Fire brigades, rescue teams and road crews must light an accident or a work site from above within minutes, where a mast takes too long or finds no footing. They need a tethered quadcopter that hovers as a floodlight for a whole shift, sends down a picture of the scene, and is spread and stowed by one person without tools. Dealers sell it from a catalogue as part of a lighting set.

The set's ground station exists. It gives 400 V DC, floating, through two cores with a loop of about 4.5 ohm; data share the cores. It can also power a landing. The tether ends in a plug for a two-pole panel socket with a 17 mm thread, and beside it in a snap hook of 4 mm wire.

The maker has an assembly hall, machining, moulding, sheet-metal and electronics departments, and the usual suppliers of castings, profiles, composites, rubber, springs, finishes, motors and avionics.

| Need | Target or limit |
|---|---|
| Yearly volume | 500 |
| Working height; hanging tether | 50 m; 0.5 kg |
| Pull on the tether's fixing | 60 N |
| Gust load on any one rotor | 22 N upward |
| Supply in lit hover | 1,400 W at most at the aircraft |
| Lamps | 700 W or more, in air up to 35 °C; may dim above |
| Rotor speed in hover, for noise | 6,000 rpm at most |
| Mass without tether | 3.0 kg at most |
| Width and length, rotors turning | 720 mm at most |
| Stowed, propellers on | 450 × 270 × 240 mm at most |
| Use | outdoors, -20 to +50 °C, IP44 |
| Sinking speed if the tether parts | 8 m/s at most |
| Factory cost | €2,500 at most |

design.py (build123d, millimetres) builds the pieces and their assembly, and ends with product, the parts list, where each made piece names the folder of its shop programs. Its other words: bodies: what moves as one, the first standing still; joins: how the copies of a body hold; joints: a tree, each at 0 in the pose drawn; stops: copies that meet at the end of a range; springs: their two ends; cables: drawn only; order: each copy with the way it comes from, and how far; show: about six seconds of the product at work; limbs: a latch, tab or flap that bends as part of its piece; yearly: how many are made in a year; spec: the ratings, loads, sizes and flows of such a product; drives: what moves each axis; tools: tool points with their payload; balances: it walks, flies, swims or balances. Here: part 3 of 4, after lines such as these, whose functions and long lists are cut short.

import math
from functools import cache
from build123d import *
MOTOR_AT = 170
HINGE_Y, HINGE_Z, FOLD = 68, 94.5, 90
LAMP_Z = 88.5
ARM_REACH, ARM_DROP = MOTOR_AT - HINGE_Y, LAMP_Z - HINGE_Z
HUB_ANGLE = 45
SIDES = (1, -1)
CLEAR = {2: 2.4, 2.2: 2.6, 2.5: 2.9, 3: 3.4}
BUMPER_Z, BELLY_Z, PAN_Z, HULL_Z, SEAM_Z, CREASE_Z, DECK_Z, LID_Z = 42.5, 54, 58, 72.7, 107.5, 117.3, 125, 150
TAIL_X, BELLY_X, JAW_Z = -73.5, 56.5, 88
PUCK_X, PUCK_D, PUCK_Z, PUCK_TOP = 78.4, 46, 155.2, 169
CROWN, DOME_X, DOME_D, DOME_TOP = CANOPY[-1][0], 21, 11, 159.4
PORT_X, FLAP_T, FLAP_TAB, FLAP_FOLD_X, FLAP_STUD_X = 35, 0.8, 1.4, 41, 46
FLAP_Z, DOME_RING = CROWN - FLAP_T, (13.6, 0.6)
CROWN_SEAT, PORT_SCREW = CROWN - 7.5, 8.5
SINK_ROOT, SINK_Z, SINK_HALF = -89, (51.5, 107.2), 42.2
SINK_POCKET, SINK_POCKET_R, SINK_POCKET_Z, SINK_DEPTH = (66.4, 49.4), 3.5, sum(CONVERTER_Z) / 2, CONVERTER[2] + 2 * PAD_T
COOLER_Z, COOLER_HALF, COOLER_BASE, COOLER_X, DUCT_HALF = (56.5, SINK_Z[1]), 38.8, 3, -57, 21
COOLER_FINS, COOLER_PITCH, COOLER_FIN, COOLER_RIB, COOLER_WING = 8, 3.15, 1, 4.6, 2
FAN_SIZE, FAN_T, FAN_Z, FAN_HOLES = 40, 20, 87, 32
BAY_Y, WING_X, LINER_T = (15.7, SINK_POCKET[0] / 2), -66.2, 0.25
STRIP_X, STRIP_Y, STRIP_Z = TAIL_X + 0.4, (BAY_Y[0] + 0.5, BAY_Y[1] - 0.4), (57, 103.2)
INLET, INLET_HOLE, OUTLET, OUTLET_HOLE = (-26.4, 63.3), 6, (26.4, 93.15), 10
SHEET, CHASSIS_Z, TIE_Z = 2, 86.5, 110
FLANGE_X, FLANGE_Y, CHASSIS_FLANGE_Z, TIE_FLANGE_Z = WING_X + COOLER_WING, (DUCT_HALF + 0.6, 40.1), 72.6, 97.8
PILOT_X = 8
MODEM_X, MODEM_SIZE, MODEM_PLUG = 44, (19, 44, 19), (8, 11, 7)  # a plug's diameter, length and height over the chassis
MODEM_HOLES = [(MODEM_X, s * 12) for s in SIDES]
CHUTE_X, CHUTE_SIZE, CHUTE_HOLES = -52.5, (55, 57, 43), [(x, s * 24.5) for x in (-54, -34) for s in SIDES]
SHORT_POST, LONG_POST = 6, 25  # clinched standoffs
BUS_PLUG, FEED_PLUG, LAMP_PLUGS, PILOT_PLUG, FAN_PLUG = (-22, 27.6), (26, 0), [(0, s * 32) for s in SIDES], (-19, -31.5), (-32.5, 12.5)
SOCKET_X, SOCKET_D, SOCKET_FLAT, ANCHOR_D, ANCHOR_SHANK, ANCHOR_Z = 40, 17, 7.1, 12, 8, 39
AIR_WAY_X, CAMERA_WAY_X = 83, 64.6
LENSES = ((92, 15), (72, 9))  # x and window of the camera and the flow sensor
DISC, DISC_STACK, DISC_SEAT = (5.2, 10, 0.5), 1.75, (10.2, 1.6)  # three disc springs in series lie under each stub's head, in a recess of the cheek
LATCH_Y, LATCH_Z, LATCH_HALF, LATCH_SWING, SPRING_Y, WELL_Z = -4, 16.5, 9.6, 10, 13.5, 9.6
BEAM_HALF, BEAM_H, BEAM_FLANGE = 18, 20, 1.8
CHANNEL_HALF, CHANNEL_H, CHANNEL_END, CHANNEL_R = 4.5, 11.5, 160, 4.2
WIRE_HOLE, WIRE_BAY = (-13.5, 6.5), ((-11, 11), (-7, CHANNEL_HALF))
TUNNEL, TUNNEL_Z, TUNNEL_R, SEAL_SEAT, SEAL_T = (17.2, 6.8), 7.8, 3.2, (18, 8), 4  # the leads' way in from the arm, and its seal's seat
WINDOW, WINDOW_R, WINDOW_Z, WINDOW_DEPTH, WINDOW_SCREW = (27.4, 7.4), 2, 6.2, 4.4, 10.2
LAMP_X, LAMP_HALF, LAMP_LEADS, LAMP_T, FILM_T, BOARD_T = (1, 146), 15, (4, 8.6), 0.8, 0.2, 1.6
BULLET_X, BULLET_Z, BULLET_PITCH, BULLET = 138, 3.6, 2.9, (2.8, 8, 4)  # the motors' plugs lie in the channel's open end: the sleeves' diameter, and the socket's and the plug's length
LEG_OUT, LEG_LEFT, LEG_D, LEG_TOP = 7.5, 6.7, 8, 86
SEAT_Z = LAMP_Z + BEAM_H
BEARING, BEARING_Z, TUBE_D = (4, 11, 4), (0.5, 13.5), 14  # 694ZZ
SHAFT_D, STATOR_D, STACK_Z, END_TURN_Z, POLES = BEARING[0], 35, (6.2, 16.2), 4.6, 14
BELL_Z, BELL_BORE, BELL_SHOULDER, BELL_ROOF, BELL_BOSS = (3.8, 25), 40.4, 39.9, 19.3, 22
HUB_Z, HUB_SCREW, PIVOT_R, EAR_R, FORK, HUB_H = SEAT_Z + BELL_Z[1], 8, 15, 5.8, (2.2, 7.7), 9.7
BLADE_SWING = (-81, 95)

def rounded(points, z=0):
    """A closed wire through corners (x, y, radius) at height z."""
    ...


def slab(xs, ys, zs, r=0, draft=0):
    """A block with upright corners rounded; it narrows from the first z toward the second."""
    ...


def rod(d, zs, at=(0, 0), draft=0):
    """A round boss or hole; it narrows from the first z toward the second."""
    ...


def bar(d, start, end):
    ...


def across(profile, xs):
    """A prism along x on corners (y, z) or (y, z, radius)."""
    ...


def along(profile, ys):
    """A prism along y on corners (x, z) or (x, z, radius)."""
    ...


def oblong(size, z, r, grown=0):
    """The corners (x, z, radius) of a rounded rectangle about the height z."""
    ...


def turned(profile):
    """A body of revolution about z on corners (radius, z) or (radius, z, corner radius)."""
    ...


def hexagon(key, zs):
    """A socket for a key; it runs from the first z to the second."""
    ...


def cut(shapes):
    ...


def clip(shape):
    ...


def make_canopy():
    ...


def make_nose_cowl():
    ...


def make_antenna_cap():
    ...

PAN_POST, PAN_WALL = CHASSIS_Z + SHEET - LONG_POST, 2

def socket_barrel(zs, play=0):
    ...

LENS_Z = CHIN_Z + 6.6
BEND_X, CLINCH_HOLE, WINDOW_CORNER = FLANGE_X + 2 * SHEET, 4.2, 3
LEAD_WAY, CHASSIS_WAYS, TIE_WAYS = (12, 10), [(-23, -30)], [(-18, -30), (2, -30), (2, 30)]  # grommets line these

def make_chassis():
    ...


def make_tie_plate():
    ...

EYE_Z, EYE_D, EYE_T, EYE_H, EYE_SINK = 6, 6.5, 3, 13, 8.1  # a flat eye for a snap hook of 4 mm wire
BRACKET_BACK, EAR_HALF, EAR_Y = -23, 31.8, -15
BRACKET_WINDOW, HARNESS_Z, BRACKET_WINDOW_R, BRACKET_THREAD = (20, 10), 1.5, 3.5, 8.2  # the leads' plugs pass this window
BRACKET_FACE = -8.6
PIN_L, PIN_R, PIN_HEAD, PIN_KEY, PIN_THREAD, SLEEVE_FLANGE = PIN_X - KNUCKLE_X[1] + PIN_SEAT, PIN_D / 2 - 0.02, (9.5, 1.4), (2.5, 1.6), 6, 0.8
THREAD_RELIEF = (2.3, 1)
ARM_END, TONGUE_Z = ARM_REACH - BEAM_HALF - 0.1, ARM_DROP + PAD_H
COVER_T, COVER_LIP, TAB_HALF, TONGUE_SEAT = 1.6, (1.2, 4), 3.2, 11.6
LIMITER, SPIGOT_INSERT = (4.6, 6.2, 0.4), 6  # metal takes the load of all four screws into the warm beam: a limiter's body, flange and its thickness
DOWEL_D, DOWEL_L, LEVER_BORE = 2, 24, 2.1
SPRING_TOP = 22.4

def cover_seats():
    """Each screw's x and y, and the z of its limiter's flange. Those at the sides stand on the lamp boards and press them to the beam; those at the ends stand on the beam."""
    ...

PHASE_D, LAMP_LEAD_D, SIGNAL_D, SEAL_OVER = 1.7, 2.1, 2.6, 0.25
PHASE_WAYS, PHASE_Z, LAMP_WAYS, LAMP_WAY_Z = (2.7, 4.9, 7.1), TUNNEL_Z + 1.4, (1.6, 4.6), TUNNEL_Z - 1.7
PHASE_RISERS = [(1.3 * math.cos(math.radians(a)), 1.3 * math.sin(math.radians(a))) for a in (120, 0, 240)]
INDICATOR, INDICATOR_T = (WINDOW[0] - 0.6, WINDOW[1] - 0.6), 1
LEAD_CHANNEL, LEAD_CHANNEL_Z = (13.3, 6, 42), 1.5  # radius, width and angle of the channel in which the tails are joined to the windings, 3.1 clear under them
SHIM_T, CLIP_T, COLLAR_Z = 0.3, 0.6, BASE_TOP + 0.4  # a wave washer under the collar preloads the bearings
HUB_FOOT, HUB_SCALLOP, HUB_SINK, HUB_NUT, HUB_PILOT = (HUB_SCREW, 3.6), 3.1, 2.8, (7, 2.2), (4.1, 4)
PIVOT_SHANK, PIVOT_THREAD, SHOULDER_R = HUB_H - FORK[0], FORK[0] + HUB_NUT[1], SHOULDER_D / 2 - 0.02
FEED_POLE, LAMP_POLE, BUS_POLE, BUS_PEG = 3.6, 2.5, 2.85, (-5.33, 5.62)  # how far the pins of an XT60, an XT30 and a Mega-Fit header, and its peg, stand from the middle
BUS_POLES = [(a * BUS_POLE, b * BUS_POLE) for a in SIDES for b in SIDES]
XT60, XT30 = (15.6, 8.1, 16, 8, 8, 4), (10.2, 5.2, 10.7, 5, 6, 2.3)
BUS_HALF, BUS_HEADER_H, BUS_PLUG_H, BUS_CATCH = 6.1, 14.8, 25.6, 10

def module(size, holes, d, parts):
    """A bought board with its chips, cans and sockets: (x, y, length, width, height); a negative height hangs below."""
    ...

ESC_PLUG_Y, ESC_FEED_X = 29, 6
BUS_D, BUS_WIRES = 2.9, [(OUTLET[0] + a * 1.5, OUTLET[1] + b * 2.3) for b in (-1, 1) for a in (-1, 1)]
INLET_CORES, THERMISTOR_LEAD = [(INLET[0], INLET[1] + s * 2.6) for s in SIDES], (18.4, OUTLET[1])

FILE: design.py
def make_pocket_liner():  # it covers the sink's wall round the 400 V pins
    with BuildPart() as liner:
        add(across(oblong(SINK_POCKET, SINK_POCKET_Z, SINK_POCKET_R), (TAIL_X - SINK_DEPTH, TAIL_X)))
        cut(across(oblong(SINK_POCKET, SINK_POCKET_Z, SINK_POCKET_R, -LINER_T), (TAIL_X - SINK_DEPTH, TAIL_X)))
        clip(slab((SINK_ROOT, TAIL_X), (-BAY_Y[0], -SINK_HALF), SINK_Z))
    return liner.part


def make_bay_liner():  # a folded tray over the 400 V board
    tray = lambda t: slab((TAIL_X, WING_X - t), (-BAY_Y[0] - t, t - BAY_Y[1]), (COOLER_Z[0] + t, STRIP_Z[1] + 0.5 - t))
    with BuildPart() as liner:
        add(tray(0))
        cut([tray(LINER_T), bar(INLET_HOLE + 2.2, (TAIL_X, *INLET), (WING_X, *INLET))])
    return liner.part


def make_wing_grommet(hole, bore, lips):
    with BuildPart() as grommet:
        add([rod(hole + 0.2, (0, COOLER_WING)), *(rod(hole + 2, zs) for zs in ((-0.8, 0), (COOLER_WING, COOLER_WING + 0.8))[:lips])])
        cut(rod(bore, (-1, COOLER_WING + 1)))
    return grommet.part


def make_duct_seal():  # it shuts the top of the cooler's fins; 4 thick, drawn as squeezed
    with BuildPart() as seal:
        add(slab((TAIL_X + 1.5, COOLER_X), (-DUCT_HALF, DUCT_HALF), (COOLER_Z[1], TIE_Z)))
    return seal.part

def make_parachute():
    x, y, height = CHUTE_SIZE[0] / 2, CHUTE_SIZE[1] / 2, CHUTE_SIZE[2]
    with BuildPart() as unit:
        add([slab((-x, x), (-y, y), (0, height - 2), 6), slab((2 - x, x - 2), (2 - y, y - 2), (0, height), 6), slab((x - 1, x + 4), (-5, 5), (16, 22))])
        cut([rod(3, (0, 6), (u - CHUTE_X, v)) for u, v in CHUTE_HOLES])
    return unit.part


SOCKET_THREAD, SOCKET_NUT = 8, (22, 4.5)


def make_tether_socket():  # SP17; the tether ends in an angled plug
    with BuildPart() as socket:
        add([socket_barrel((0, SOCKET_THREAD)), rod(12, (0, 10)), turned(((0, 0), (12.5, 0), (12.5, -2.5), (10, -2.5), (10, -10), (7.5, -10), (7.5, -2), (0, -2)))])
        add([rod(1.5, (-8, -1), (0, s * 3)) for s in SIDES] + [slab((6.5, 8), (-1, 1), (-10, -1))])
    return socket.part


def make_usb_socket():  # upright USB-C on its board
    top = FLAP_Z - CROWN_SEAT + BOARD_T
    with BuildPart() as socket:
        add(module((11, 23), [(0, s * PORT_SCREW) for s in SIDES], CLEAR[2.2], []))
        add(slab((-1.6, 1.6), (-4.47, 4.47), (1, top), 1.5))
        cut(slab((-1.28, 1.28), (-4.17, 4.17), (top, top - 6.2), 1.2))
    return socket.part


DAMPER_H, DAMPER_THREAD = 13, 5


def make_damper():
    with BuildPart() as damper:
        add(rod(8, (0, DAMPER_H)))
        cut([rod(3, (0, DAMPER_THREAD)), rod(3, (DAMPER_H - DAMPER_THREAD, DAMPER_H))])
    return damper.part


def make_stator():  # 12 slots
    low, high = STACK_Z
    with BuildPart() as stator:
        with BuildSketch(Plane.XY.offset(low)):
            Circle(STATOR_D / 2)
            Circle(STATOR_D / 2 - 1.2, mode=Mode.SUBTRACT)
            with PolarLocations(STATOR_D / 2, 12, start_angle=15):
                Rectangle(4, 1.6, mode=Mode.SUBTRACT)
            Circle(9.6)
            with PolarLocations(12.8, 12):
                Rectangle(7.6, 2.4)
            Circle(TUBE_D / 2, mode=Mode.SUBTRACT)
        extrude(amount=high - low)
        coil = across(oblong((5, high + low - 2 * END_TURN_Z), (low + high) / 2, 1.5), (10, 15.8))
        add([coil.rotate(Axis.Z, 30 * k) for k in range(12)])
    return stator.part


def make_magnet_ring():
    low, high = STACK_Z
    with BuildPart() as ring:
        with BuildSketch(Plane.XY.offset(low)):
            Circle(BELL_BORE / 2 - 0.5)
            Circle(STATOR_D / 2 + 0.3, mode=Mode.SUBTRACT)
            with PolarLocations(STATOR_D / 2, POLES):
                Rectangle(5, 1.4, mode=Mode.SUBTRACT)
        extrude(amount=high - low)
        add(make_ring(BELL_BORE - 1.7, BELL_BORE - 0.04, high - low + 2).translate((0, 0, low - 2)))
    return ring.part


def make_ring(bore, outside, height):
    with BuildPart() as ring:
        with BuildSketch():
            Circle(outside / 2)
            Circle(bore / 2, mode=Mode.SUBTRACT)
        extrude(amount=height)
    return ring.part


DISC_H = DISC_STACK / 3


def make_disc_spring():
    bore, outside, t = DISC
    with BuildPart() as disc:
        add(turned(((outside / 2, -DISC_H / 2), (outside / 2, t - DISC_H / 2), (bore / 2, DISC_H / 2), (bore / 2, DISC_H / 2 - t))))
    return disc.part


def make_spring_washer(bore, outside, height):
    """A washer bowed from strip 0.2 thick."""
    r = outside / 2 + 0.1
    with BuildPart() as washer:
        with BuildSketch(Plane.XZ):
            with BuildLine():
                under, over = (ThreePointArc((-r, z), (0, z + height - 0.2), (r, z)) for z in (0, 0.2))
                Line(under @ 0, over @ 0)
                Line(under @ 1, over @ 1)
            make_face()
        extrude(amount=r, both=True)
        clip(make_ring(bore, outside, height + 1))
    return washer.part


HARNESS_SLOT = (13.6, 5.2)


def make_hinge_grommet():  # slit, so that it goes round the leads once their plugs are through
    with BuildPart() as grommet:
        add([along(oblong(BRACKET_WINDOW, HARNESS_Z, BRACKET_WINDOW_R, grown), (BRACKET_BACK - 1, BRACKET_BACK + depth)) for grown, depth in ((0.1, 6), (1, 0))])
        cut(along(oblong(HARNESS_SLOT, HARNESS_Z, 1), (BRACKET_BACK - 2, 0)))
    return grommet.part


def make_frame_grommet(way):
    ring = lambda grown, zs: slab(*((-size / 2 - grown, size / 2 + grown) for size in way), zs, WINDOW_CORNER + grown)
    with BuildPart() as grommet:
        add([ring(0.2, (0, SHEET)), ring(1, (-1, 0)), ring(1, (SHEET, SHEET + 1))])
        cut(ring(-1.3, (-2, SHEET + 2)))
    return grommet.part


SUPPLY_D, CLIPS, CLIP_DROP = 3, [(x, -20.3) for x in (-10, 16)], 2.4  # the 400 V lead hangs under the chassis in these


def make_cable_clip():
    with BuildPart() as holder:
        add([slab((-5, 5), (-3.2, 3.2), (0, -0.8), 1), bar(SUPPLY_D + 1.6, (-2, 0, -CLIP_DROP), (2, 0, -CLIP_DROP))])
        cut([bar(SUPPLY_D, (-5, 0, -CLIP_DROP), (5, 0, -CLIP_DROP)), slab((-5, 5), (-1, 1), (-CLIP_DROP, -6))])
    return holder.part


def make_insert(d, length):
    with BuildPart() as insert:
        add(rod(d + 1, (0, -length)))
        cut(rod(d, (0, -length)))
    return insert.part


def make_limiter():
    (body, flange, t), height = LIMITER, TONGUE_SEAT - TONGUE_Z
    with BuildPart() as limiter:
        add(turned(((1.6, 0), (body / 2 - 0.3, 0), (body / 2 + 0.02, 0.3), (body / 2 + 0.02, height), (flange / 2, height), (flange / 2, height + t), (1.6, height + t))))
    return limiter.part


def make_outer_ring():
    _, outside, width = BEARING
    with BuildPart() as ring:
        add(make_ring(6.5, outside, width))
        cut(rod(9.7, (0.85, width - 0.85)))
    return ring.part


def make_inner_ring():
    bore, _, width = BEARING
    with BuildPart() as ring:
        add([rod(6.2, (0, width)), rod(9.6, (0.9, width - 0.9))])
        cut(rod(bore, (0, width)))
    return ring.part


def make_dowel():
    with BuildPart() as pin:
        add(rod(DOWEL_D, (0, DOWEL_L)))
        chamfer(pin.edges().filter_by(GeomType.CIRCLE), 0.2)
    return pin.part


def make_e_clip():
    with BuildPart() as ring:
        add(make_ring(3.2, 7, CLIP_T))
        cut(Solid.extrude(Face(rounded(((0, -1.35, 0), (1, -1.35, 0), (4, -1.6, 0), (4, 1.6, 0), (1, 1.35, 0), (0, 1.35, 0)))), (0, 0, CLIP_T)))
    return ring.part


def make_clinch_nut():
    with BuildPart() as nut:
        add(turned(((1.25, -0.9), (CLINCH_HOLE / 2, -0.9), (CLINCH_HOLE / 2, 0), (3.15, 0), (3.15, 1.5), (1.25, 1.5))))
    return nut.part


def make_panel_nut():
    with BuildPart() as nut:
        with BuildSketch():
            RegularPolygon(SOCKET_NUT[0] / 2, 6, major_radius=False, rotation=30)
            Circle(SOCKET_D / 2, mode=Mode.SUBTRACT)
        extrude(amount=SOCKET_NUT[1])
    return nut.part


# Head diameter, head height and key, by standard and thread
HEADS = {("ISO7380", 2.5): (4.7, 1.4, 1.5), ("ISO7380", 3): (5.7, 1.65, 2), ("ISO7380", 4): (7.6, 2.2, 2.5), ("ISO4762", 2): (3.8, 2, 1.5), ("ISO4762", 2.5): (4.5, 2.5, 2), ("ISO4762", 3): (5.5, 3, 2.5),
         ("ISO10642", 2): (4.48, 1.24, 1.3), ("ISO10642", 2.5): (5.6, 1.55, 1.5), ("TAPPING", 2.2): (4.2, 1.8, 1.5)}


def make_screw(standard, d, length):
    size, h, key = HEADS[standard, d]
    r, tip = size / 2, (0.8 * d, 0.1 * d) if standard == "TAPPING" else (0.12 * d, 0.38 * d)
    head = {"ISO7380": ((0, h), (0.42 * r, h), (0.78 * r, 0.62 * h), (r, 0.15 * h), (r, 0), (d / 2, 0)), "ISO4762": ((0, h), (r - 0.2, h), (r, h - 0.2), (r, 0), (d / 2, 0)),
            "ISO10642": ((0, 0), (r, 0), (d / 2, -h)), "TAPPING": ((0, h), (0.66 * r, h), (r, 0.55 * h), (r, 0), (d / 2, 0))}[standard]
    with BuildPart() as screw:
        add(turned((*head, (d / 2, tip[0] - length), (tip[1], -length), (0, -length))))
        cut(hexagon(key, (head[0][1], head[0][1] - 0.6 * h)))
    return screw.part


# ---- Where the copies stand. Sides count left, right; rotors left nose, left tail, right tail, right nose

DOWN, NOSEWARD, TAILWARD = Rot(180, 0, 0), Rot(0, 90, 0), Rot(0, -90, 0)
ARMS = [Rot(0, 0, a) * Pos(0, HINGE_Y, HINGE_Z) for a in (0, 180)]
PINS = [Pos(0, s * HINGE_Y, HINGE_Z) for s in SIDES]
BEAMS = [arm * Pos(0, ARM_REACH, ARM_DROP) for arm in ARMS]
PANES = [beam * Pos(0, BEAM_HALF - WINDOW_DEPTH, WINDOW_Z) * Rot(-90, 0, 0) for beam in BEAMS]
CORNERS = ((1, 1), (-1, 1), (-1, -1), (1, -1))
MOTORS = [Pos(a * MOTOR_AT, b * MOTOR_AT, SEAT_Z) for a, b in CORNERS]
HUBS = [Pos(a * MOTOR_AT, b * MOTOR_AT, HUB_Z) * Rot(0, 0, -a * b * HUB_ANGLE) for a, b in CORNERS]
PIVOTS = [hub * Rot(0, 0, a) * Pos(PIVOT_R, 0, 0) for hub in HUBS for a in (0, 180)]
BLADES = [pivot * Pos(0, 0, sum(FORK) / 2) for pivot in PIVOTS]
LEGS = [Pos(a * (MOTOR_AT + LEG_OUT), b * MOTOR_AT + LEG_LEFT, 0) for a, b in CORNERS]
BEACON = Pos(DOME_X, 0, CROWN_SEAT - INDICATOR_T) * Rot(0, 0, 90)
STACK_TOP, TIE_TOP = CHASSIS_Z + SHORT_POST, TIE_Z + SHEET
PILOT_Z, CHASSIS_TOP = TIE_TOP + DAMPER_H, CHASSIS_Z + SHEET
FEED, UPRIGHT = Pos(*FEED_PLUG) * Rot(0, 0, 90), Rot(0, 90, 90)
BEAM_ENDS = [beam * Rot(0, 0, a) for beam in BEAMS for a in (0, 180)]
BULLETS = [end * Pos(BULLET_X, n * BULLET_PITCH, BULLET_Z) * NOSEWARD for end in BEAM_ENDS for n in (1, 0, -1)]
LAMPS = [end * DOWN for end in BEAM_ENDS]
COVER_SEATS = [beam * Pos(*seat) * DOWN for beam in BEAMS for seat in cover_seats()]


def spots(places, z, turn=Rot(0, 0, 0), on=(Pos(),)):
    return [frame * Pos(*at[:2], z) * turn for frame in on for at in places]


def bought(name, finish, grams, material=None, **more):
    return {"bought": name, "finish": finish, "grams": grams, **({"material": material} if material else {}), **more}


def tapped(d, pitch, places, zs):
    return [{"male": False, "d": d, "pitch": pitch, "from": [*at, zs[0]], "to": [*at, zs[1]]} for at in places]


def made(folder, material, finish, **more):
    return {"folder": folder, "material": material, "finish": finish, **more}


def standard(name, finish="stainless steel"):
    return {"bought": name, "finish": finish}


GREY, DARK, BLACK, ANODISED, BLACK_METAL = "#6e7783 plastic", "#565d66 plastic", "#1b1b1c plastic", "#414b56 anodised aluminium", "#1c1b1b anodised aluminium"
BLACK_SCREW = "black zinc flake"
BEARING_NAME = "ball bearing 694ZZ 4 x 11 x 4"
MOTOR_NAME = "frameless outrunner motor 3510, 12 slots, 14 poles, 220 rpm/V, 48 V, 12 A peak, sensorless"
MESH = "die-cut hydrophobic polyester vent mesh, 0.3 mm openings, adhesive rim"
MESHES = {"Left nose gill mesh": "Hull-1", "Right nose gill mesh": "Hull-1", "Left tail gill mesh": "Hull-1", "Right tail gill mesh": "Hull-1", "Grille mesh": "Hull-1",
          "Left vent mesh": "Deck-1", "Right vent mesh": "Deck-1", "Louvre mesh": "Nose cowl-1", "Outlet mesh": "Belly pan-1"}
PIECES = {
    "Canopy": made("canopy", "PC-ABS V0", GREY),
    "Nose cowl": made("nose_cowl", "PC-ABS V0", GREY),
    "Antenna cap": made("antenna_cap", "ASA", GREY),
    "Parachute lid": made("parachute_lid", "PC-ABS V0", GREY),
    "Beacon dome": made("beacon_dome", "PC", "clear"),
    "Port flap": made("port_flap", "silicone", "#55555c plastic"),
    "Deck": made("deck", "PC-ABS V0", GREY),
    "Hull": made("hull", "PC-ABS V0", "#666c74 plastic"),
    "Belly frame": made("belly_frame", "PC-ABS V0", DARK),
    "Belly pan": made("belly_pan", "PC-ABS V0", DARK),
    "Chin housing": made("chin_housing", "PC-ABS V0", "#4b555f plastic"),
    "Heat sink": made("heat_sink", "aluminium 6061-T6", BLACK_METAL),
    "Cooler": made("cooler", "aluminium 6063-T6", BLACK_METAL),
    "Chassis": made("chassis", "aluminium 5052-H32", "aluminium"),
    "Tie plate": made("tie_plate", "aluminium 5052-H32", "aluminium"),
    "Tether anchor": made("tether_anchor", "aluminium 6061-T6", BLACK_METAL),
    "Hinge bracket": made("hinge_bracket", "aluminium 6061-T6", ANODISED),
    "Hinge pin, thread lock": made("hinge_pin", "stainless steel 303", "stainless steel", threads=[{"male": True, "d": 3, "pitch": 0.5, "from": [0, 0, -PIN_L - THREAD_RELIEF[1]], "to": [0, 0, -PIN_L - PIN_THREAD]}]),
    "Hinge sleeve": made("hinge_sleeve", "stainless steel 303", "stainless steel"),
    "Arm": made("arm", "PA6-GF30", GREY),
    "Arm cover": made("arm_cover", "PA6-GF30", GREY),
    "Latch lever": made("latch_lever", "PA6-GF30", "#2a2928 plastic"),
    "Latch plate": made("latch_plate", "PA6-GF30", GREY),
    "Latch spring": made("latch_spring", "stainless steel 304", "stainless steel"),
    "Beam": made("beam", "aluminium 6061-T6", ANODISED),
    "Lamp cover": made("lamp_cover", "PC", "clear"),
    "Lamp gasket": made("lamp_gasket", "silicone", "clear"),
    "Harness seal": made("harness_seal", "silicone", BLACK),
    "Motor lead seal": made("motor_lead_seal", "silicone", BLACK),
    "Indicator window": made("indicator_window", "PC", "clear"),
    "Nose leg socket": made("nose_socket", "PA6-GF30", GREY),
    "Tail leg socket": made("tail_socket", "PA6-GF30", GREY),
    "Foot": made("foot", "rubber EPDM", "#3a3a3a plastic"),
    "Motor base": made("motor_base", "aluminium 6061-T6", BLACK_METAL),
    "Motor bell": made("motor_bell", "aluminium 6061-T6", BLACK_METAL),
    "Motor shaft": made("motor_shaft", "stainless steel 420", "stainless steel"),
    "Propeller hub": made("propeller_hub", "aluminium 6061-T6", BLACK_METAL, threads=tapped(3, 0.5, [(s * PIVOT_R, 0) for s in SIDES], (FORK[0], -HUB_NUT[1]))),
    "Pivot screw, thread lock": made("pivot_screw", "stainless steel 303", "blackened steel", threads=[{"male": True, "d": 3, "pitch": 0.5, "from": [0, 0, -PIVOT_SHANK - THREAD_RELIEF[1]], "to": [0, 0, -PIVOT_SHANK - PIVOT_THREAD]}]),
    "Propeller blade CW": made("blade_cw", "PA6-GF30", BLACK),
    "Propeller blade CCW": made("blade_ccw", "PA6-GF30", BLACK),
    "Lamp board": made("lamp_board", "FR4", "white plastic"),
    "Indicator board": made("indicator_board", "FR4", "black plastic"),
    "Power board": made("power_board", "FR4", "black plastic"),
    "Input board": made("input_board", "FR4", "black plastic"),
    "Output board": made("output_board", "FR4", "black plastic"),
    "Leg": bought("woven carbon tube 8 x 6 x 83", "#161616 plastic", 2.8, "carbon fibre"),
    "Stator": bought(MOTOR_NAME, "copper", 56),
    "Magnet ring": bought(MOTOR_NAME, "steel", 21),
    "Bearing outer ring": bought(BEARING_NAME, "steel", 1.2, "steel"),
    "Bearing inner ring": bought(BEARING_NAME, "steel", 0.5, "steel"),
    "Shaft shim": bought("bearing shim 4 x 6 x 0.3", "stainless steel", 0.04, "stainless steel"),
    "Preload washer": bought("bearing preload wave washer 4.1 x 6 x 0.1, free height 0.8, 8 N at 0.4", "stainless steel", 0.01, "stainless spring steel 301", flexible=True),
    "Shaft clip": standard("DIN6799 3.2"),
    "Blade washer": bought("PTFE thrust washer 4.2 x 8 x 0.5", "black plastic", 0.04, "PTFE"),
    "Blade spring washer": bought("curved spring washer 4.3 x 7.8 x 0.2, free height 1, 12 N at 0.5", "stainless steel", 0.05, "stainless spring steel 301", flexible=True),
    "Disc spring": bought("stainless disc spring DIN 2093 A 10, 5.2 x 10 x 0.5, free height 0.75, 295 N at 0.58", "stainless steel", 0.22, "stainless spring steel 301", flexible=True),
    "Hinge grommet": bought("slit oblong rubber grommet 20 x 10", "black plastic", 0.8, "rubber EPDM", flexible=True),
    "Frame grommet": bought("oblong rubber grommet for a 12 x 10 hole in 2 mm sheet", "black plastic", 0.3, "rubber EPDM", flexible=True),
    "Plug grommet": bought("oblong rubber grommet for a 20 x 12 hole in 2 mm sheet", "black plastic", 0.5, "rubber EPDM", flexible=True),
    "Cable clip": bought("adhesive nylon clip for a 3 mm cable", "black plastic", 0.1, "PA6"),
    "Indicator grommet": bought("silicone cable seal for a 5 mm bore and a 2.6 mm three-core lead", "black plastic", 0.1, "silicone", flexible=True),
    **{name: bought(f"{MESH}, for the {name.lower().removesuffix(' mesh')}", "black plastic", 0.1, "PET", flexible=True) for name in MESHES},
    "Breather": bought("adhesive vent 7 mm, ePTFE membrane on a polyester carrier", "white plastic", 0.02, "PET"),
    "Lamp film": bought("die-cut glass-reinforced soft silicone thermal pad 0.2, not adhesive, 1.8 W/mK, 3 kV, 180 C", "white plastic", 1.6, "silicone"),
    "Cover limiter": bought("nickel-plated flanged compression limiter M2, 3.5 x 4.6, flange 5.6", "nickel", 0.3, "brass C360"),
    "Spigot washer": bought("soft aluminium sealing washer 2.6 x 4.8 x 0.5", "aluminium", 0.02, "aluminium 1050-H14"),
    "Bullet socket": bought("2 mm gold bullet socket, 25 A, in a shrunk sleeve", "black plastic", 0.2),
    "Bullet plug": bought("2 mm gold bullet plug, 25 A, in a shrunk sleeve", "black plastic", 0.2),
    "Bullet pad": bought("silicone foam pad 8 x 8 x 6.5, adhesive on both faces", "black plastic", 0.1, "foam"),
    "Limiter": bought("flanged compression limiter M3, 4.6 x 2.6", "brass", 0.25, "brass C360"),
    "Latch dowel": standard("ISO2338 2x24"),
    "Insert": standard("INSERT M2x4", "brass"),
    "Spigot insert": standard(f"INSERT M2.5x{SPIGOT_INSERT}", "brass"),
    "Clinch nut": standard("CLINCH M2.5"),
    "Short standoff": standard(f"STANDOFF M3x{SHORT_POST}"),
    "Long standoff": standard(f"STANDOFF M3x{LONG_POST}"),
    "Damper": bought("rubber vibration damper 8 x 13, M3 both ends", "black plastic", 1.4, "rubber", threads=tapped(3, 0.5, [(0, 0)], (0, DAMPER_THREAD)) + tapped(3, 0.5, [(0, 0)], (DAMPER_H, DAMPER_H - DAMPER_THREAD))),
    "Converter": bought("isolated fixed-ratio bus converter module 400 V to 50 V, 35 A, for use in parallel, 6123 through-hole package 61 x 22.8 x 7.2, cooled on both faces, 125 C cut-out", "black plastic", 41),
    "Thermal pad": bought("insulating thermal pad 61 x 48 x 1, 6 W/mK, 5 kV", "#8fa3b8 plastic", 7, "silicone"),
    "Cooler pad": bought("insulating thermal pad 31 x 48 x 1, 6 W/mK, 5 kV", "#8fa3b8 plastic", 3.6, "silicone"),
    "Pocket liner": bought("die-cut adhesive aramid insulating paper 0.25, 8 kV, 220 C, strip 9 x 82", "white plastic", 0.2, flexible=True),
    "Bay liner": bought("die-cut and folded adhesive aramid insulating paper 0.25, 8 kV, 220 C, tray 47 x 17.5 x 7.3", "white plastic", 0.4, flexible=True),
    "Inlet grommet": bought("rubber grommet for a 6 mm hole in 2 mm sheet, bore 3", "black plastic", 0.1, "rubber EPDM", flexible=True),
    "Outlet bush": bought("flanged rubber bush for a 10 mm hole in 2 mm sheet, bore 8.6", "black plastic", 0.1, "rubber EPDM", flexible=True),
    "Duct seal": bought("adhesive foam pad 42 x 15 x 4", "black plastic", 0.2, "foam"),
    "Speed controller": bought("four-channel sensorless speed controller 48 V, 4 x 20 A, with supply current limit, conformally coated", "black plastic", 28),
    "Flight controller": bought("flight controller 5 V with inertial sensor and barometer, conformally coated", "black plastic", 12),
    "Carrier modem": bought("potted power-line carrier modem 400 V, with 8 A fuse, video encoder and keyed touch-proof plugs", "black plastic", 34, threads=tapped(3, 0.5, [(0, y) for _, y in MODEM_HOLES], (0, 6))),
    "Bus header": bought("Molex Mega-Fit upright header 2 x 2, 23 A a contact", "black plastic", 4),
    "Bus plug": bought("Molex Mega-Fit latching cable plug 2 x 2 with 12 AWG contacts, 23 A each", "black plastic", 4.5),
    "Feed header": bought("Amass XT60 upright header, 30 A", "#d9a91c plastic", 3.2),
    "Feed plug": bought("Amass XT60 cable plug, 30 A", "#d9a91c plastic", 3.4),
    "Lamp header": bought("Amass XT30 upright header, 15 A", "#d9a91c plastic", 0.8),
    "Lamp plug": bought("Amass XT30 cable plug, 15 A", "#d9a91c plastic", 0.9),
    "Satellite receiver": bought("L1/L5 satellite receiver 5 V with patch antenna and compass", "#c9b79a plastic", 32),
    "Camera": bought("1080p camera module 5 V, 1/2.8 inch, sealed lens", "black plastic", 14),
    "Flow sensor": bought("optical-flow and range sensor 5 V, sealed lens", "black plastic", 6),
    "Fan": bought("sealed ball-bearing fan 40 x 20, 48 V 3 W, 7 l/s free, 200 Pa shut", "black plastic", 32),
    "Parachute": bought("parachute unit, 0.65 m2 canopy (7 m/s at 3.1 kg), spring ejector of 150 N packed and 60 N after its 30 mm stroke, own trigger and store", "#d2571e plastic", 130, threads=tapped(3, 0.5, [(x - CHUTE_X, y) for x, y in CHUTE_HOLES], (0, 6))),
    "Tether socket": bought("SP17 keyed panel socket, 2 poles, 500 V 10 A, sealed nylon shell", "black plastic", 7, "PA6", threads=[{"male": True, "d": SOCKET_D, "pitch": 1, "from": [0, 0, 0], "to": [0, 0, SOCKET_THREAD]}]),
    "Socket nut": bought("nylon panel nut M17 x 1", "black plastic", 1, "PA6", threads=tapped(SOCKET_D, 1, [(0, 0)], (0, SOCKET_NUT[1]))),
    "Service socket": bought("upright USB-C socket on a breakout board", "stainless steel", 2),
    "Hull screw, nylon patch": standard("ISO7380 M3x10"),
    "Frame screw, nylon patch": standard("ISO7380 M3x8"),
    "Board screw, nylon patch": standard("ISO7380 M3x6"),
    "Chassis screw, thread lock": standard("ISO7380 M2.5x8"),
    "Deck screw, nylon patch": standard("ISO7380 M2.5x12"),
    "Sink screw, thread lock": standard("ISO4762 M2.5x20", BLACK_SCREW),
    "Cooler screw, thread lock": standard("ISO4762 M2x16", BLACK_SCREW),
    "Fan screw, thread lock": standard("ISO4762 M2.5x25"),
    "Anchor screw, thread lock": standard("ISO7380 M4x10"),
    "Short shell screw": standard("TAPPING 2.2x6.5"),
    "Long shell screw": standard("TAPPING 2.2x9.5"),
    "Pin screw, thread lock": standard("ISO7380 M3x16", BLACK_SCREW),
    "Tongue screw, thread lock": standard("ISO7380 M3x8"),
    "Spigot screw, thread lock": standard("ISO4762 M2.5x8"),
    "Arm cover screw": standard("TAPPING 2.2x9.5"),
    "Latch screw, nylon patch": standard("ISO10642 M2x6"),
    "Lamp screw, nylon patch": standard("ISO4762 M2x10"),
    "Lamp board screw, thread lock": standard("ISO4762 M2x4"),
    "Window screw, nylon patch": standard("ISO4762 M2x8"),
    "Socket screw, thread lock": standard("ISO10642 M2x12"),
    "Motor screw, thread lock": standard("ISO4762 M3x8"),
    "Hub screw, thread lock": standard("ISO10642 M2.5x6", BLACK_SCREW),
}


def some(name, first, count=1):
    """Copies of a piece, named without its lock."""
    piece = next(n for n in PIECES if n.split(",")[0] == name)
    return [f"{piece}-{first + k}" for k in range(count)]


def share(k, **each):
    """The copies that belong to the k-th side, rotor or blade; an underscore stands for a space."""
    return [copy for key, count in each.items() for copy in some(key.replace("_", " "), k * count + 1, count)]


SIDE_NAMES = ("left", "right")
ROTOR_NAMES = ("left nose rotor", "left tail rotor", "right tail rotor", "right nose rotor")
BLADE_COPIES = [f"Propeller blade {hand}-{n}" for hand, n in (("CW", 1), ("CW", 2), ("CCW", 1), ("CCW", 2), ("CW", 3), ("CW", 4), ("CCW", 3), ("CCW", 4))]
SOCKET_COPIES = ("Nose leg socket-1", "Tail leg socket-1", "Tail leg socket-2", "Nose leg socket-2")
UP, UNDER, FORE, AFT = [0, 0, 1], [0, 0, -1], [1, 0, 0], [-1, 0, 0]


def put(copies, way=None, travel=25):
    return {"put": [copies] if isinstance(copies, str) else copies, **({"from": way, "travel": travel} if way else {})}


def group(name, steps, way, travel):
    return [{"group": name, "steps": steps}, put("@" + name, way, travel)]


def motor_steps(k):
    bell = [put(share(k, Motor_bell=1)), put(share(k, Motor_shaft=1), UNDER, 35), put(share(k, Magnet_ring=1), UNDER, 35), put(share(k, Preload_washer=1), UNDER, 35)]
    return [put(share(k, Motor_base=1)), put(share(2 * k, Bearing_outer_ring=1, Bearing_inner_ring=1), UNDER, 10), put(share(2 * k + 1, Bearing_outer_ring=1, Bearing_inner_ring=1), UP, 10),
            put(share(k, Stator=1), UP), *group(f"bell {k + 1}", bell, UP, 30), put(share(k, Shaft_shim=1), UNDER, 8), put(share(k, Shaft_clip=1), AFT, 30), put(share(k, Motor_lead_seal=1), UNDER, 10)]


def arm_steps(k):
    """Arm and motors go on after the lamp boards, and come off without them."""
    out, inward = [0, SIDES[k], 0], [0, -SIDES[k], 0]
    steps = [put(share(k, Beam=1)), put(share(k, Harness_seal=1), inward, 15), put(share(k, Indicator_grommet=1), out, 15), put(share(k, Bullet_pad=2), UNDER, 15), *(put(copy, UNDER, 15) for copy in share(k, Bullet_socket=6)),
             put(share(k, Lamp_film=2), UNDER), put(share(k, Lamp_board=2), UNDER), put(share(k, Lamp_board_screw=8), UNDER)]
    fitted = [put(share(k, Arm=1)), put(share(k, Insert=2, Limiter=2), UP, 10), put(share(k, Spigot_insert=2), UNDER, 15)]
    steps += [*group(f"arm with inserts {k + 1}", fitted, UP, 30), put(share(k, Tongue_screw=2), UP), put(share(k, Spigot_washer=2), UNDER, 15), put(share(k, Spigot_screw=2), UNDER)]
    for m in (2 * k, 2 * k + 1):
        steps += [*group(f"motor {m + 1}", motor_steps(m), UP, 20), put(share(m, Motor_screw=4), UNDER, 35)]
        steps += [{"put": [copy], "path": [[5.5 * CORNERS[m][0], 0, 0], [0, 0, -15]]} for copy in share(m, Bullet_plug=3)]
    steps += [put(share(k, Indicator_board=1), out), put(share(k, Indicator_window=1), out), put(share(k, Window_screw=2), out),
              *group(f"cover {k + 1}", [put(share(k, Lamp_cover=1)), put(share(k, Breather=1, Lamp_gasket=1), UP, 15)], UNDER, 25),
              put(share(k, Cover_limiter=14), UNDER, 15), put(share(k, Lamp_screw=14), UNDER), put(share(k, Arm_cover=1), UNDER), put(share(k, Arm_cover_screw=6), UNDER)]
    for m in (2 * k, 2 * k + 1):
        steps += [put(SOCKET_COPIES[m], UNDER), put(share(m, Socket_screw=3), UNDER, 45), put(share(m, Leg=1), UNDER, 30), put(share(m, Foot=1), UNDER, 20)]
    return steps


def hinge_steps(k):
    """The arm comes with its leads, which go through the bracket's window and are plugged while the frame is still open."""
    nose, tail = ([put(disc, way, 10) for disc in share(2 * k + n, Disc_spring=3)] for n, way in enumerate((FORE, AFT)))
    return [*group(f"{SIDE_NAMES[k]} arm unit", arm_steps(k), [0, SIDES[k], 0], 40), *nose, put(share(k, Hinge_pin=1), FORE, 20), *tail, put(share(k, Hinge_sleeve=1), AFT, 15), put(share(k, Pin_screw=1), AFT, 20),
            put(share(k, Lamp_plug=1), UP, 35), put(share(k, Hinge_grommet=1), [0, -SIDES[k], 0], 10)]


def latch_steps(k):
    return [put(share(k, Latch_spring=1), UP), *group(f"lever {k + 1}", [put(share(k, Latch_lever=1)), put(share(k, Latch_dowel=1), FORE, 30)], UP, 20),
            put(share(k, Latch_plate=1), UP, 15), put(share(k, Latch_screw=2), UP, 15)]


def propeller_steps(k):
    steps = [put(share(k, Propeller_hub=1))]
    for b in (2 * k, 2 * k + 1):
        out = [round(v, 4) for v in Plane(PIVOTS[b]).x_dir]
        blade = [put(BLADE_COPIES[b]), put(share(b, Blade_washer=1), UNDER, 10), put(share(b, Blade_spring_washer=1), UP, 10)]
        steps += [*group(f"blade with washers {b + 1}", blade, out, 15), put(share(b, Pivot_screw=1), UP, 15)]
    return [*group(f"propeller {k + 1}", steps, UP, 15), put(share(k, Hub_screw=2), UP, 20)]


BOARD_STEPS = [put("Power board-1"), put(["Bus header-1", "Feed header-1"] + some("Lamp header", 1, 2), UP, 10)]
CONVERTER_STEPS = [put("Input board-1"), put(some("Converter", 1, 2), AFT, 10), put("Output board-1", FORE, 10)]
COOLER_STEPS = [put("Cooler-1"), put(["Bay liner-1", "Outlet bush-1"], AFT, 15), put("Inlet grommet-1", FORE, 10)]
POWER_STEPS = [put("Heat sink-1"), put("Pocket liner-1", FORE, 20), put("Thermal pad-1", FORE, 20), *group("converters", CONVERTER_STEPS, FORE, 20), put("Cooler pad-1", FORE, 10),
               *group("cooler", COOLER_STEPS, FORE, 15), put(some("Cooler screw", 1, 2), AFT, 35), put("Duct seal-1", UP, 10), put("Fan-1", FORE, 10), put(some("Fan screw", 1, 4), FORE, 30)]
TIE_STEPS = [put("Tie plate-1"), put(some("Clinch nut", 3, 2), FORE, 5), put(some("Frame grommet", 2, 3), UP, 10), put("Parachute-1", UP), put(some("Board screw", 11, 4), UNDER, 15), put(some("Damper", 1, 4), UP, 15),
             put(some("Board screw", 15, 4), UNDER, 15), put("Flight controller-1", UP), put(some("Board screw", 19, 4), UP, 15)]
TOP_STEPS = [put("Canopy-1"), put("Beacon dome-1", UNDER, 40), put("Service socket-1", UNDER, 35), put("Indicator board-3", UNDER, 30), put(some("Short shell screw", 1, 4), UNDER, 30), put("Port flap-1", UP, 10),
             put("Satellite receiver-1", UP), put(some("Short shell screw", 5, 4), UP, 15), put("Antenna cap-1", UP), *group("cowl", [put("Nose cowl-1"), put("Louvre mesh-1", UNDER, 20)], FORE, 30),
             *group("deck", [put("Deck-1"), put(["Left vent mesh-1", "Right vent mesh-1"], UNDER, 20)], UNDER, 25), put(some("Long shell screw", 1, 6) + some("Short shell screw", 9, 2), UNDER, 30)]
CHIN_STEPS = [put("Chin housing-1"), put(["Camera-1", "Flow sensor-1"], UP, 35), put(some("Short shell screw", 11, 4), UP, 30)]
HULL_STEPS = [put("Hull-1"), *({"put": [f"{side.title()} {end} gill mesh-1" for end in ("nose", "tail")], "path": [[0, -20 * s, 0], [0, 0, 45]]} for side, s in zip(SIDE_NAMES, SIDES)),
              {"put": ["Grille mesh-1"], "path": [[-2, 0, 0], [0, 0, -15]]}, *group("chin", CHIN_STEPS, UNDER, 30), put(some("Long shell screw", 7, 4), UP, 40)]
PAN_STEPS = [put("Belly pan-1"), put("Outlet mesh-1", UP, 20), put("Tether socket-1", UNDER, 20), put("Socket nut-1", UP, 15)]
# The leads are no steps of the order: each is plugged as its unit goes in, and an arm's are threaded through its seals first
ORDER = [put("Chassis-1"), put(some("Clinch nut", 1, 2), FORE, 5), put(some("Short standoff", 1, 4), UNDER, 10), put(some("Long standoff", 1, 8), UP, 30),
         put(some("Frame grommet", 1) + some("Plug grommet", 1, 3), UP, 10), put(some("Cable clip", 1, 2), UNDER, 30), put(some("Hinge bracket", 1, 2), UP), put(some("Chassis screw", 1, 4), UNDER, 15),
         *group("board", BOARD_STEPS, UNDER, 35), put(some("Board screw", 7, 4), UNDER, 15), put("Tether anchor-1", UNDER, 35), put("Anchor screw, thread lock-1", UP, 15),
         *group("power unit", POWER_STEPS, AFT, 45), put(some("Sink screw", 1, 2), AFT, 35), put("Bus plug-1", UP, 35),
         put(["Speed controller-1", "Carrier modem-1"], UP), put(some("Board screw", 1, 4), UP, 15), put(some("Board screw", 5, 2), UNDER, 15), put("Feed plug-1", UP, 35), *hinge_steps(0), *hinge_steps(1),
         *group("tie", TIE_STEPS, UP, 25), put(some("Frame screw", 1, 4), UP, 15), put(some("Sink screw", 3, 2), AFT, 35),
         *group("hull unit", HULL_STEPS, UNDER, 80), put(some("Hull screw", 1, 4), UNDER, 40), put("Belly frame-1", UNDER, 40), *group("pan", PAN_STEPS, UNDER, 35), put(some("Frame screw", 5, 4), UNDER, 25),
         *group("top", TOP_STEPS, UP, 60), put(some("Deck screw", 1, 4), UP, 20), put(some("Long shell screw", 11, 2), UNDER, 40),
         *latch_steps(0), *latch_steps(1), put("Parachute lid-1", UP, 20), *[step for k in range(4) for step in propeller_steps(k)]]

BODIES = {"fuselage": ["Chassis-1"]}
JOINS = [["Antenna cap-1", "Canopy-1", "glue"], ["Beacon dome-1", "Canopy-1", "glue"], ["Parachute lid-1", "Canopy-1", "snap"], ["Duct seal-1", "Cooler-1", "glue"],
         ["Port flap-1", "Canopy-1", "press"],  # its barbed stud is pulled through the crown
         ["Thermal pad-1", "Heat sink-1", "glue"], ["Cooler pad-1", "Converter-1", "glue"]]  # they are only tacky; the sink's screws clamp them on the converters
JOINS += [[copy, board, "solder"] for copy in some("Converter", 1, 2) for board in ("Input board-1", "Output board-1")] + [["Bus plug-1", "Bus header-1", "snap"]]
JOINS += [["Pocket liner-1", "Heat sink-1", "glue"], ["Bay liner-1", "Cooler-1", "glue"], ["Inlet grommet-1", "Cooler-1", "press"], ["Outlet bush-1", "Cooler-1", "press"]]
JOINS += [[f"{mesh}-1", shell, "glue"] for mesh, shell in MESHES.items()] + [[copy, "Chassis-1", "glue"] for copy in some("Cable clip", 1, 2)]
JOINS += [[copy, "Power board-1", "solder"] for copy in BOARD_STEPS[1]["put"]] + [["Feed plug-1", "Feed header-1", "press"]] + [[*share(k, Lamp_plug=1, Lamp_header=1), "press"] for k in range(2)]
# Standoffs and nuts are self-clinching: the sheet flows into their grooves
JOINS += [[copy, "Chassis-1", "press"] for copy in some("Short standoff", 1, 4) + some("Long standoff", 1, 8) + some("Clinch nut", 1, 2)] + [[copy, "Tie plate-1", "press"] for copy in some("Clinch nut", 3, 2)]
# The grommets' lips snap over the sheet
JOINS += [[copy, "Chassis-1", "press"] for copy in some("Frame grommet", 1) + some("Plug grommet", 1, 3)] + [[copy, "Tie plate-1", "press"] for copy in some("Frame grommet", 2, 3)]
JOINTS, STOPS, SPRINGS, DRIVES = [], [], [], []
for k, side in enumerate(SIDE_NAMES):
    arm, latch, s = f"{side} arm", f"{side} latch", SIDES[k]
    BODIES[arm] = share(k, Arm=1, Arm_cover=1, Arm_cover_screw=6, Insert=2, Latch_plate=1, Latch_screw=2, Latch_spring=1, Latch_dowel=1, Beam=1, Limiter=2, Tongue_screw=2, Spigot_insert=2, Spigot_washer=2, Spigot_screw=2,
                        Lamp_film=2, Lamp_board=2, Lamp_board_screw=8, Breather=1, Lamp_gasket=1, Lamp_cover=1, Cover_limiter=14, Lamp_screw=14, Indicator_board=1, Indicator_window=1, Window_screw=2, Socket_screw=6, Leg=2, Foot=2,
                        Harness_seal=1, Motor_lead_seal=2, Indicator_grommet=1, Bullet_pad=2, Bullet_socket=6, Bullet_plug=6, Motor_base=2, Stator=2, Bearing_outer_ring=4, Motor_screw=8) + list(SOCKET_COPIES[2 * k:2 * k + 2])
    BODIES[latch] = share(k, Latch_lever=1)
    bracket, lever = share(k, Hinge_bracket=1, Latch_lever=1)
    JOINS += [[f"Hinge grommet-{k + 1}", bracket, "press"]] + [[copy, f"Beam-{k + 1}", "press"] for copy in share(k, Motor_lead_seal=2, Indicator_grommet=1)]
    JOINS += [[copy, f"Arm-{k + 1}", "press"] for copy in share(k, Insert=2, Spigot_insert=2, Limiter=2)]  # knurled and set hot
    JOINS += [[*share(k, Arm_cover=1, Arm=1), "glue"], [*share(k, Breather=1, Lamp_cover=1), "glue"]] + [[copy, f"Beam-{k + 1}", "glue"] for copy in share(k, Bullet_pad=2)]
    # The latch locks the arm when it is spread; the disc springs' friction holds it at any other angle
    JOINTS += [{"name": f"{side} fold", "type": "hinge", "on": "fuselage", "moves": arm, "at": [0, s * HINGE_Y, HINGE_Z], "axis": [-s, 0, 0], "range": [0, FOLD],
                "after": {latch: LATCH_SWING}, "holds_by": [f"Disc spring-{6 * k + 1}", f"Arm-{k + 1}"], "lifted": True},
               {"name": latch, "type": "hinge", "on": arm, "moves": latch, "at": [0, s * (HINGE_Y + LATCH_Y), HINGE_Z + LATCH_Z], "axis": [-s, 0, 0], "range": [0, LATCH_SWING]}]
    STOPS += [{"joint": f"{side} fold", "at": 0, "between": [f"Arm-{k + 1}", bracket]}, {"joint": f"{side} fold", "at": FOLD, "between": [f"Arm-{k + 1}", bracket]},
              {"joint": latch, "at": 0, "between": [lever, f"Latch plate-{k + 1}"]}, {"joint": latch, "at": LATCH_SWING, "between": [lever, f"Arm-{k + 1}"]}]
    SPRINGS += [{"copy": f"Latch spring-{k + 1}", "from": [arm, [0, s * (HINGE_Y + SPRING_Y), HINGE_Z + WELL_Z]], "to": [latch, [0, s * (HINGE_Y + SPRING_Y), HINGE_Z + SPRING_TOP]]}]
for k, rotor in enumerate(ROTOR_NAMES):
    a, b = CORNERS[k]
    base, stator, bell, magnets, shaft, leg, foot = share(k, Motor_base=1, Stator=1, Motor_bell=1, Magnet_ring=1, Motor_shaft=1, Leg=1, Foot=1)
    BODIES[rotor] = [bell, magnets, shaft] + share(k, Bearing_inner_ring=2, Preload_washer=1, Shaft_shim=1, Shaft_clip=1, Propeller_hub=1, Hub_screw=2, Pivot_screw=2)
    # The bearings' fit in the base is a light one: the shaft's wave washer and clip hold them against their shoulders
    JOINS += [[stator, base, "glue"], [magnets, bell, "glue"], [shaft, bell, "press"], [leg, SOCKET_COPIES[k], "glue"], [foot, leg, "press"]] + [[copy, base, "press"] for copy in share(k, Bearing_outer_ring=2, Motor_lead_seal=1)]
    JOINS += [join for socket, plug in zip(share(k, Bullet_socket=3), share(k, Bullet_plug=3)) for join in ([socket, f"Bullet pad-{k + 1}", "glue"], [plug, socket, "press"])]
    JOINTS += [{"name": rotor, "type": "hinge", "on": f"{SIDE_NAMES[k // 2]} arm", "moves": rotor, "at": [a * MOTOR_AT, b * MOTOR_AT, SEAT_Z], "axis": [0, 0, -a * b]}]
    DRIVES += [{"joint": rotor, "by": [stator, magnets], "rated": 0.3, "peak": 0.5, "speed": 54000}]
    for n in (2 * k, 2 * k + 1):
        blade = f"blade {n + 1}"
        BODIES[blade] = [BLADE_COPIES[n], *share(n, Blade_washer=1, Blade_spring_washer=1)]
        JOINS += [[f"Blade washer-{n + 1}", BLADE_COPIES[n], "press"]]
        JOINTS += [{"name": blade, "type": "hinge", "on": rotor, "moves": blade, "at": [round(v, 3) for v in BLADES[n].position], "axis": [0, 0, -a * b], "range": list(BLADE_SWING),
                    "holds_by": [f"Blade spring washer-{n + 1}", f"Propeller hub-{k + 1}"]}]

# Supply rails
#   400 V DC, 3.6 A in hover, 5.4 A at most   ground station, tether of about 4.5 ohm, tether socket, modem (8 A fuse), input board (a 5 A fuse a converter). The stop key on the ground cuts it,
#                     and with it the drives. It floats, watched by the station's insulation monitor; the input board is varnished and lined, the converters isolate it, and the aircraft has no earth.
#                     The landing battery stands in the ground station; if the tether itself fails, the parachute fires from its own store
#   48 V, 28 A in hover, 42 A at most (converters 2 x 35 A)   an eighth of the tether's voltage: 50 V unloaded, 47.7 in lit hover, 46.5 at full load. Either converter alone carries lit hover.
#                     Output board, four 12 AWG wires, a Mega-Fit plug with two contacts a pole (46 A), power board; from there the speed controller (XT60, 30 A), the lamps (an XT30 a beam) and the fan.
#                     The speed controller draws 8 to 11 A in hover and limits its draw to 25 A, which gives all four rotors their full 9000 rpm; a motor's peak torque is for speeding up.
#                     The lamps take 2 x 8.2 A; at 15 A a latching breaker cuts a beam off within 5 microseconds, before the bus sags, and a 12 A fuse backs it.
#                     From 54 V a comparator on the power board turns the lamps on, and they burn what braking rotors give back
#   5 V, 2 A          step-down on the power board, behind a diode and a store that bridge 13 ms without the bus; three contacts each way of a JST GH plug, flight controller;
#                     from there receiver, cameras, indicators and the parachute's store
# Loads and their leads
#   four motors, 12 A peak   speed controller, a keyed six-pole plug an arm, three 20 AWG wires each, through the hinge's axis and along the beam's channel, where 2 mm bullets part them
#                     from the stator's tails; no encoders, no brakes
#   four lamp boards, 4.1 A  each with four current regulators; two transistors on the power board dim them; two 20 AWG wires each. Only the downwash cools them, by about 4.5 W/K a beam:
#                     the thermistor on a beam's indicator board holds it to 85 C, which leaves the full light up to about 35 C and 70 % of it at 50 C. They go out for the descent, and when the rotors stand
#   fan, 3 W          power board, 0.5 A fuse, runs whenever the bus is live. The converters lose 30 W in hover and 44 W at full load; sink and cooler shed 1.6 W/K or more, so that at 50 C
#                     their insides reach 86 and 103 C. The flight controller reads a thermistor on the output board, and dims the lamps and lands well before the cut-out at 125 C
#   three indicator boards, receiver, camera, flow sensor, service socket, parachute trigger   flight controller, one lead each; video goes on to the modem


def lead(d, colour, *points):
    """A cable inside the fuselage, through points (x, y, z, direction)."""
    return {"d": d, "finish": f"{colour} rubber", "through": [["fuselage", list(p[:3]), list(p[3])] for p in points]}


def arm_lead(k, d, colour, inboard, outboard):
    """A cable from the fuselage into an arm; its points are given for the left side."""
    turn = lambda v: [SIDES[k] * v[0], SIDES[k] * v[1], v[2]]
    return {"d": d, "finish": f"{colour} rubber", "through": [[body, turn(p[:3]), turn(p[3])] for body, points in (("fuselage", inboard), (f"{SIDE_NAMES[k]} arm", outboard)) for p in points]}


OUT, IN = (0, 1, 0), (0, -1, 0)
ESC_TOP, POWER_TOP, PILOT_PORT, FEED_D = STACK_TOP + BOARD_T, PAN_POST, PILOT_Z + 3.5, 3.2
UPPER_ROW, LOWER_ROW = HARNESS_Z + 1.1, HARNESS_Z - 1.3  # phases and the signal lead lie over the lamps' wires
SLACK = ((9, 0), (24, 0), (50, 6), (76, 0))  # the leads fold at a radius of 8 or more, and this wave takes up the 3 mm by which they shift


def to_hinge(x, row):
    return [(x, HINGE_Y + y, HINGE_Z + row, OUT) for y in (BRACKET_BACK - 1, BRACKET_FACE)]


def through_arm(x, row, way):
    """Between the hinge's stubs, along the arm and through a way (x, z) of the harness seal."""
    waves = [(x + (way[0] - x) * k / (len(SLACK) - 1), HINGE_Y + y, HINGE_Z + row + rise, OUT) for k, (y, rise) in enumerate(SLACK)]
    return waves + [(way[0], MOTOR_AT - BEAM_HALF + y, LAMP_Z + way[1], OUT) for y in (0, SEAL_T)]


def plug_top(size):
    return POWER_TOP + size[2] + size[4] + size[5]


def to_pilot(y, z=PILOT_PORT):
    return PILOT_X - 19, y, z, FORE


def from_pilot(y):
    return PILOT_X + 19, y, PILOT_PORT, FORE


CABLES = []
for k, s in enumerate(SIDES):
    for e in SIDES:
        for n, (colour, x, (u, v)) in enumerate(zip(("red", "yellow", "black"), PHASE_WAYS, PHASE_RISERS)):
            flat, y, z, up, way = e * (2.2 + 1.75 * n), MOTOR_AT + 1.9 * (1 - n), LAMP_Z + PHASE_Z, e * (MOTOR_AT + WIRE_HOLE[0] + u), (e, 0, 0)
            socket, plug = ((e * (BULLET_X + length), MOTOR_AT + BULLET_PITCH * (1 - n), LAMP_Z + BULLET_Z, way) for length in (0, sum(BULLET[1:])))
            channel = [(e * x, y - 5.4, z, OUT), (e * (x + 5.4), y, z, way), (e * 120, y, z, way), socket]
            CABLES += [arm_lead(k, PHASE_D, colour, [(flat, ESC_PLUG_Y, HINGE_Z + UPPER_ROW, OUT), *to_hinge(flat, UPPER_ROW)], [*through_arm(flat, UPPER_ROW, (e * x, PHASE_Z)), *channel]),
                       arm_lead(k, PHASE_D, colour, [], [plug, *((up, MOTOR_AT + v, h, UP) for h in (z, SEAT_Z + LEAD_CHANNEL_Z)), (up, MOTOR_AT + v + 0.7 * (1 - n), SEAT_Z + END_TURN_Z, (0, 0.48 * (1 - n), 1))])]
        for colour, pole, flat, x, pad in zip(("red", "black"), SIDES, (1.15, 3.45), LAMP_WAYS, LAMP_LEADS):
            cup = (s * pole * LAMP_POLE, LAMP_PLUGS[0][1] + e * LAMP_LEAD_D / 2)
            CABLES += [arm_lead(k, LAMP_LEAD_D, colour, [(*cup, plug_top(XT30), UP), (*cup, CHASSIS_Z - 1.5, UP), *to_hinge(e * flat, LOWER_ROW)],
                                [*through_arm(e * flat, LOWER_ROW, (e * x, LAMP_WAY_Z)), (e * (pad - 2), MOTOR_AT - 6.1, LAMP_Z + LAMP_WAY_Z, (e * 0.33, 1, 0)), (e * pad, MOTOR_AT, LAMP_Z - FILM_T, UNDER)])]
    CABLES += [arm_lead(k, SIGNAL_D, "grey", [(s * 2, 19, PILOT_Z - 2.5, OUT), (s * 0.5, TIE_WAYS[-1][1], TIE_TOP, UNDER), *to_hinge(0, UPPER_ROW)],
                        [*through_arm(0, UPPER_ROW, (0, PHASE_Z)), *((0, MOTOR_AT + y, LAMP_Z + WINDOW_Z, OUT) for y in (CHANNEL_HALF, BEAM_HALF - WINDOW_DEPTH))])]
    CABLES += [lead(FEED_D, ("red", "black")[k], *((x, s * FEED_POLE, z, way) for x, z, way in ((FEED_PLUG[0], plug_top(XT60), UP), (FEED_PLUG[0], ESC_TOP + 2, UP), (16, ESC_TOP + 12, AFT), (ESC_FEED_X, ESC_TOP + 2, UNDER))))]
STRIP_TOP, BUS_TOP, BUS_BEND = STRIP_X + BOARD_T, POWER_TOP + BUS_PLUG_H, 9.5
for (y, z), (u, v), colour in zip(BUS_WIRES, BUS_POLES[::-1], ("red", "red", "black", "black")):
    x, r = BUS_PLUG[0] + u, BUS_BEND + BUS_POLE + u
    CABLES += [lead(BUS_D, colour, (STRIP_TOP, y, z, FORE), (BEND_X, y, z, FORE), (x - r, BUS_PLUG[1] + v, BUS_TOP + r, FORE), (x, BUS_PLUG[1] + v, BUS_TOP, UNDER))]
MODEM_Y, MODEM_Z, CLIP_LEAD_Z = MODEM_SIZE[1] / 2 + MODEM_PLUG[1], CHASSIS_TOP + MODEM_PLUG[2], CHASSIS_Z - CLIP_DROP
CABLES += [
    lead(SUPPLY_D, "orange", (SOCKET_X, 0, BELLY_Z + 10, UP), (MODEM_X - 2, 12, MODEM_Z - 19, OUT), (MODEM_X, MODEM_Y, MODEM_Z - 19, OUT), (MODEM_X, MODEM_Y + 9.5, MODEM_Z - 9.5, UP), (MODEM_X, MODEM_Y, MODEM_Z, IN)),
    lead(SUPPLY_D, "orange", (MODEM_X, -MODEM_Y, MODEM_Z, IN), (MODEM_X, -MODEM_Y - 9.5, MODEM_Z - 9.5, UNDER), (MODEM_X, -MODEM_Y, MODEM_Z - 19, OUT), (33, -21.5, 79, (-1, 0, 0.4)),
         *((x + a, y, CLIP_LEAD_Z, AFT) for x, y in CLIPS[::-1] for a in (2, -2)), (-38, -24.5, 76, (-1, -0.1, -0.55)), (FLANGE_X + 1, *INLET, AFT), (STRIP_TOP, *INLET, AFT)),
    lead(3, "grey", (*PILOT_PLUG, POWER_TOP + 7, UP), (CHASSIS_WAYS[0][0] + 1, CHASSIS_WAYS[0][1], CHASSIS_Z, UP), (TIE_WAYS[0][0] - 1, TIE_WAYS[0][1], TIE_Z, UP), (-21, -20, 120.5, (0, 1, 0.45)), to_pilot(-7.5, PILOT_PORT - 0.5)),
    lead(1.4, "grey", (STRIP_TOP + 0.7, *THERMISTOR_LEAD, OUT), *((x, y, OUTLET[1], FORE) for x, y in ((WING_X, 23), (BEND_X, 23), (-40, 21.5))), (-26.5, 10, 102.5, (0.3, -0.3, 1)), (-19.5, 7.5, TIE_TOP + 7, UP), to_pilot(7.5)),
    lead(1.4, "red", (COOLER_X + FAN_T, 18.5, 77, (1, -0.8, 0)), (*FAN_PLUG, POWER_TOP + 7, UNDER)),
    lead(1.6, "grey", (-20.5, 3, ESC_TOP + 2, AFT), (-26.5, 3, 102.5, UP), (-19.5, 3, TIE_TOP + 7, UP), to_pilot(3)),
    lead(1.6, "grey", (MODEM_X, 0, CHASSIS_TOP + MODEM_SIZE[2] + 3, UP), (*from_pilot(0)[:3], AFT)),
    lead(1.4, "red", (CHUTE_X + CHUTE_SIZE[0] / 2 + 4, -2, TIE_TOP + 18, FORE), to_pilot(-2)),
    lead(1.6, "black", from_pilot(4), (62, 0, 132, FORE), (PUCK_X, 0, PUCK_Z, UP)),
    lead(1.4, "black", from_pilot(8), (PORT_X, 4, 137, UP), (PORT_X, 3, CROWN_SEAT - BOARD_T, UP)),
    lead(1.4, "grey", (PILOT_X + 16.5, 0, PILOT_Z + BOARD_T + 4, UP), (DOME_X, 0, CROWN_SEAT - INDICATOR_T, UP)),
    *[lead(1.6, "black", from_pilot(-4 - 4 * n), (60, 2 - 6 * n, 108, (0.3, 0, -1)), (CAMERA_WAY_X, 2 - 6 * n, JAW_Z, UNDER), (x - 5, 0, LENS_Z + BOARD_T + 4, (0.4 * (1 - n), 0, -1))) for n, (x, _) in enumerate(LENSES)],
]

LATCHES, FOLDS = ([f"{side} {joint}" for side in SIDE_NAMES] for joint in ("latch", "fold"))
STOWED = {f"blade {2 * k + n}": 80 * a * s for k, (a, _) in enumerate(CORNERS) for n, s in enumerate(SIDES, 1)}  # along the beams

product = {
    "name": "Tethered lighting quadcopter drone",
    "yearly": 500,
    "pieces": PIECES,
    "bodies": BODIES,
    "joins": JOINS,
    "joints": JOINTS,
    "stops": STOPS,
    "springs": SPRINGS,
    "limbs": [{"name": "port flap", "of": "Port flap-1", "box": [[PORT_X - 8, -7, FLAP_Z - 2], [FLAP_FOLD_X, 7, CROWN + FLAP_TAB + 1]], "at": [FLAP_FOLD_X, 0, CROWN], "axis": [0, 1, 0], "range": [0, 110]}],
    "drives": DRIVES,  # direct; the blades, latches and arms are passive
    "balances": True,
    "tools": [{"on": "Tether anchor-1", "at": [0, 0, ANCHOR_Z + EYE_Z], "payload_kg": 0.5}],
    "cables": CABLES,
    "order": ORDER,
    "show": [{"light": True, "seconds": 0.4}, {"move": dict.fromkeys(ROTOR_NAMES, 1080 + HUB_ANGLE), "seconds": 2.4, "steady": True}, {"move": STOWED, "seconds": 0.6},
             {"move": dict.fromkeys(LATCHES, LATCH_SWING), "seconds": 0.2}, {"move": dict.fromkeys(FOLDS, FOLD), "seconds": 1}, {"move": dict.fromkeys(FOLDS, 0), "seconds": 1},
             {"move": dict.fromkeys(LATCHES, 0), "seconds": 0.2}, {"move": dict.fromkeys(STOWED, 0), "seconds": 0.6}],
    "spec": {"grams": 2640, "volts": 400, "watts": 1400, "ip": 44, "celsius": [-20, 50], "use": "aircraft, outdoor", "rpm": 6000,
             "loads": [{"on": "Motor base-1", "newtons": 22, "way": UP}, {"on": "Tether anchor-1", "newtons": 60, "way": UNDER}]},
}

if __name__ == "__main__":
    m3x6, m3x8, short_screw, long_screw = (make_screw(*size) for size in (("ISO7380", 3, 6), ("ISO7380", 3, 8), ("TAPPING", 2.2, 6.5), ("TAPPING", 2.2, 9.5)))
    copies = lambda piece, places: [place * piece for place in places]
    assembly = Compound(children=[
        make_chassis(),  # Chassis-1
        make_tie_plate(),  # Tie plate-1
        make_canopy(),  # Canopy-1
        make_nose_cowl(),  # Nose cowl-1
        Pos(PUCK_X, 0, PUCK_Z) * make_antenna_cap(),  # Antenna cap-1
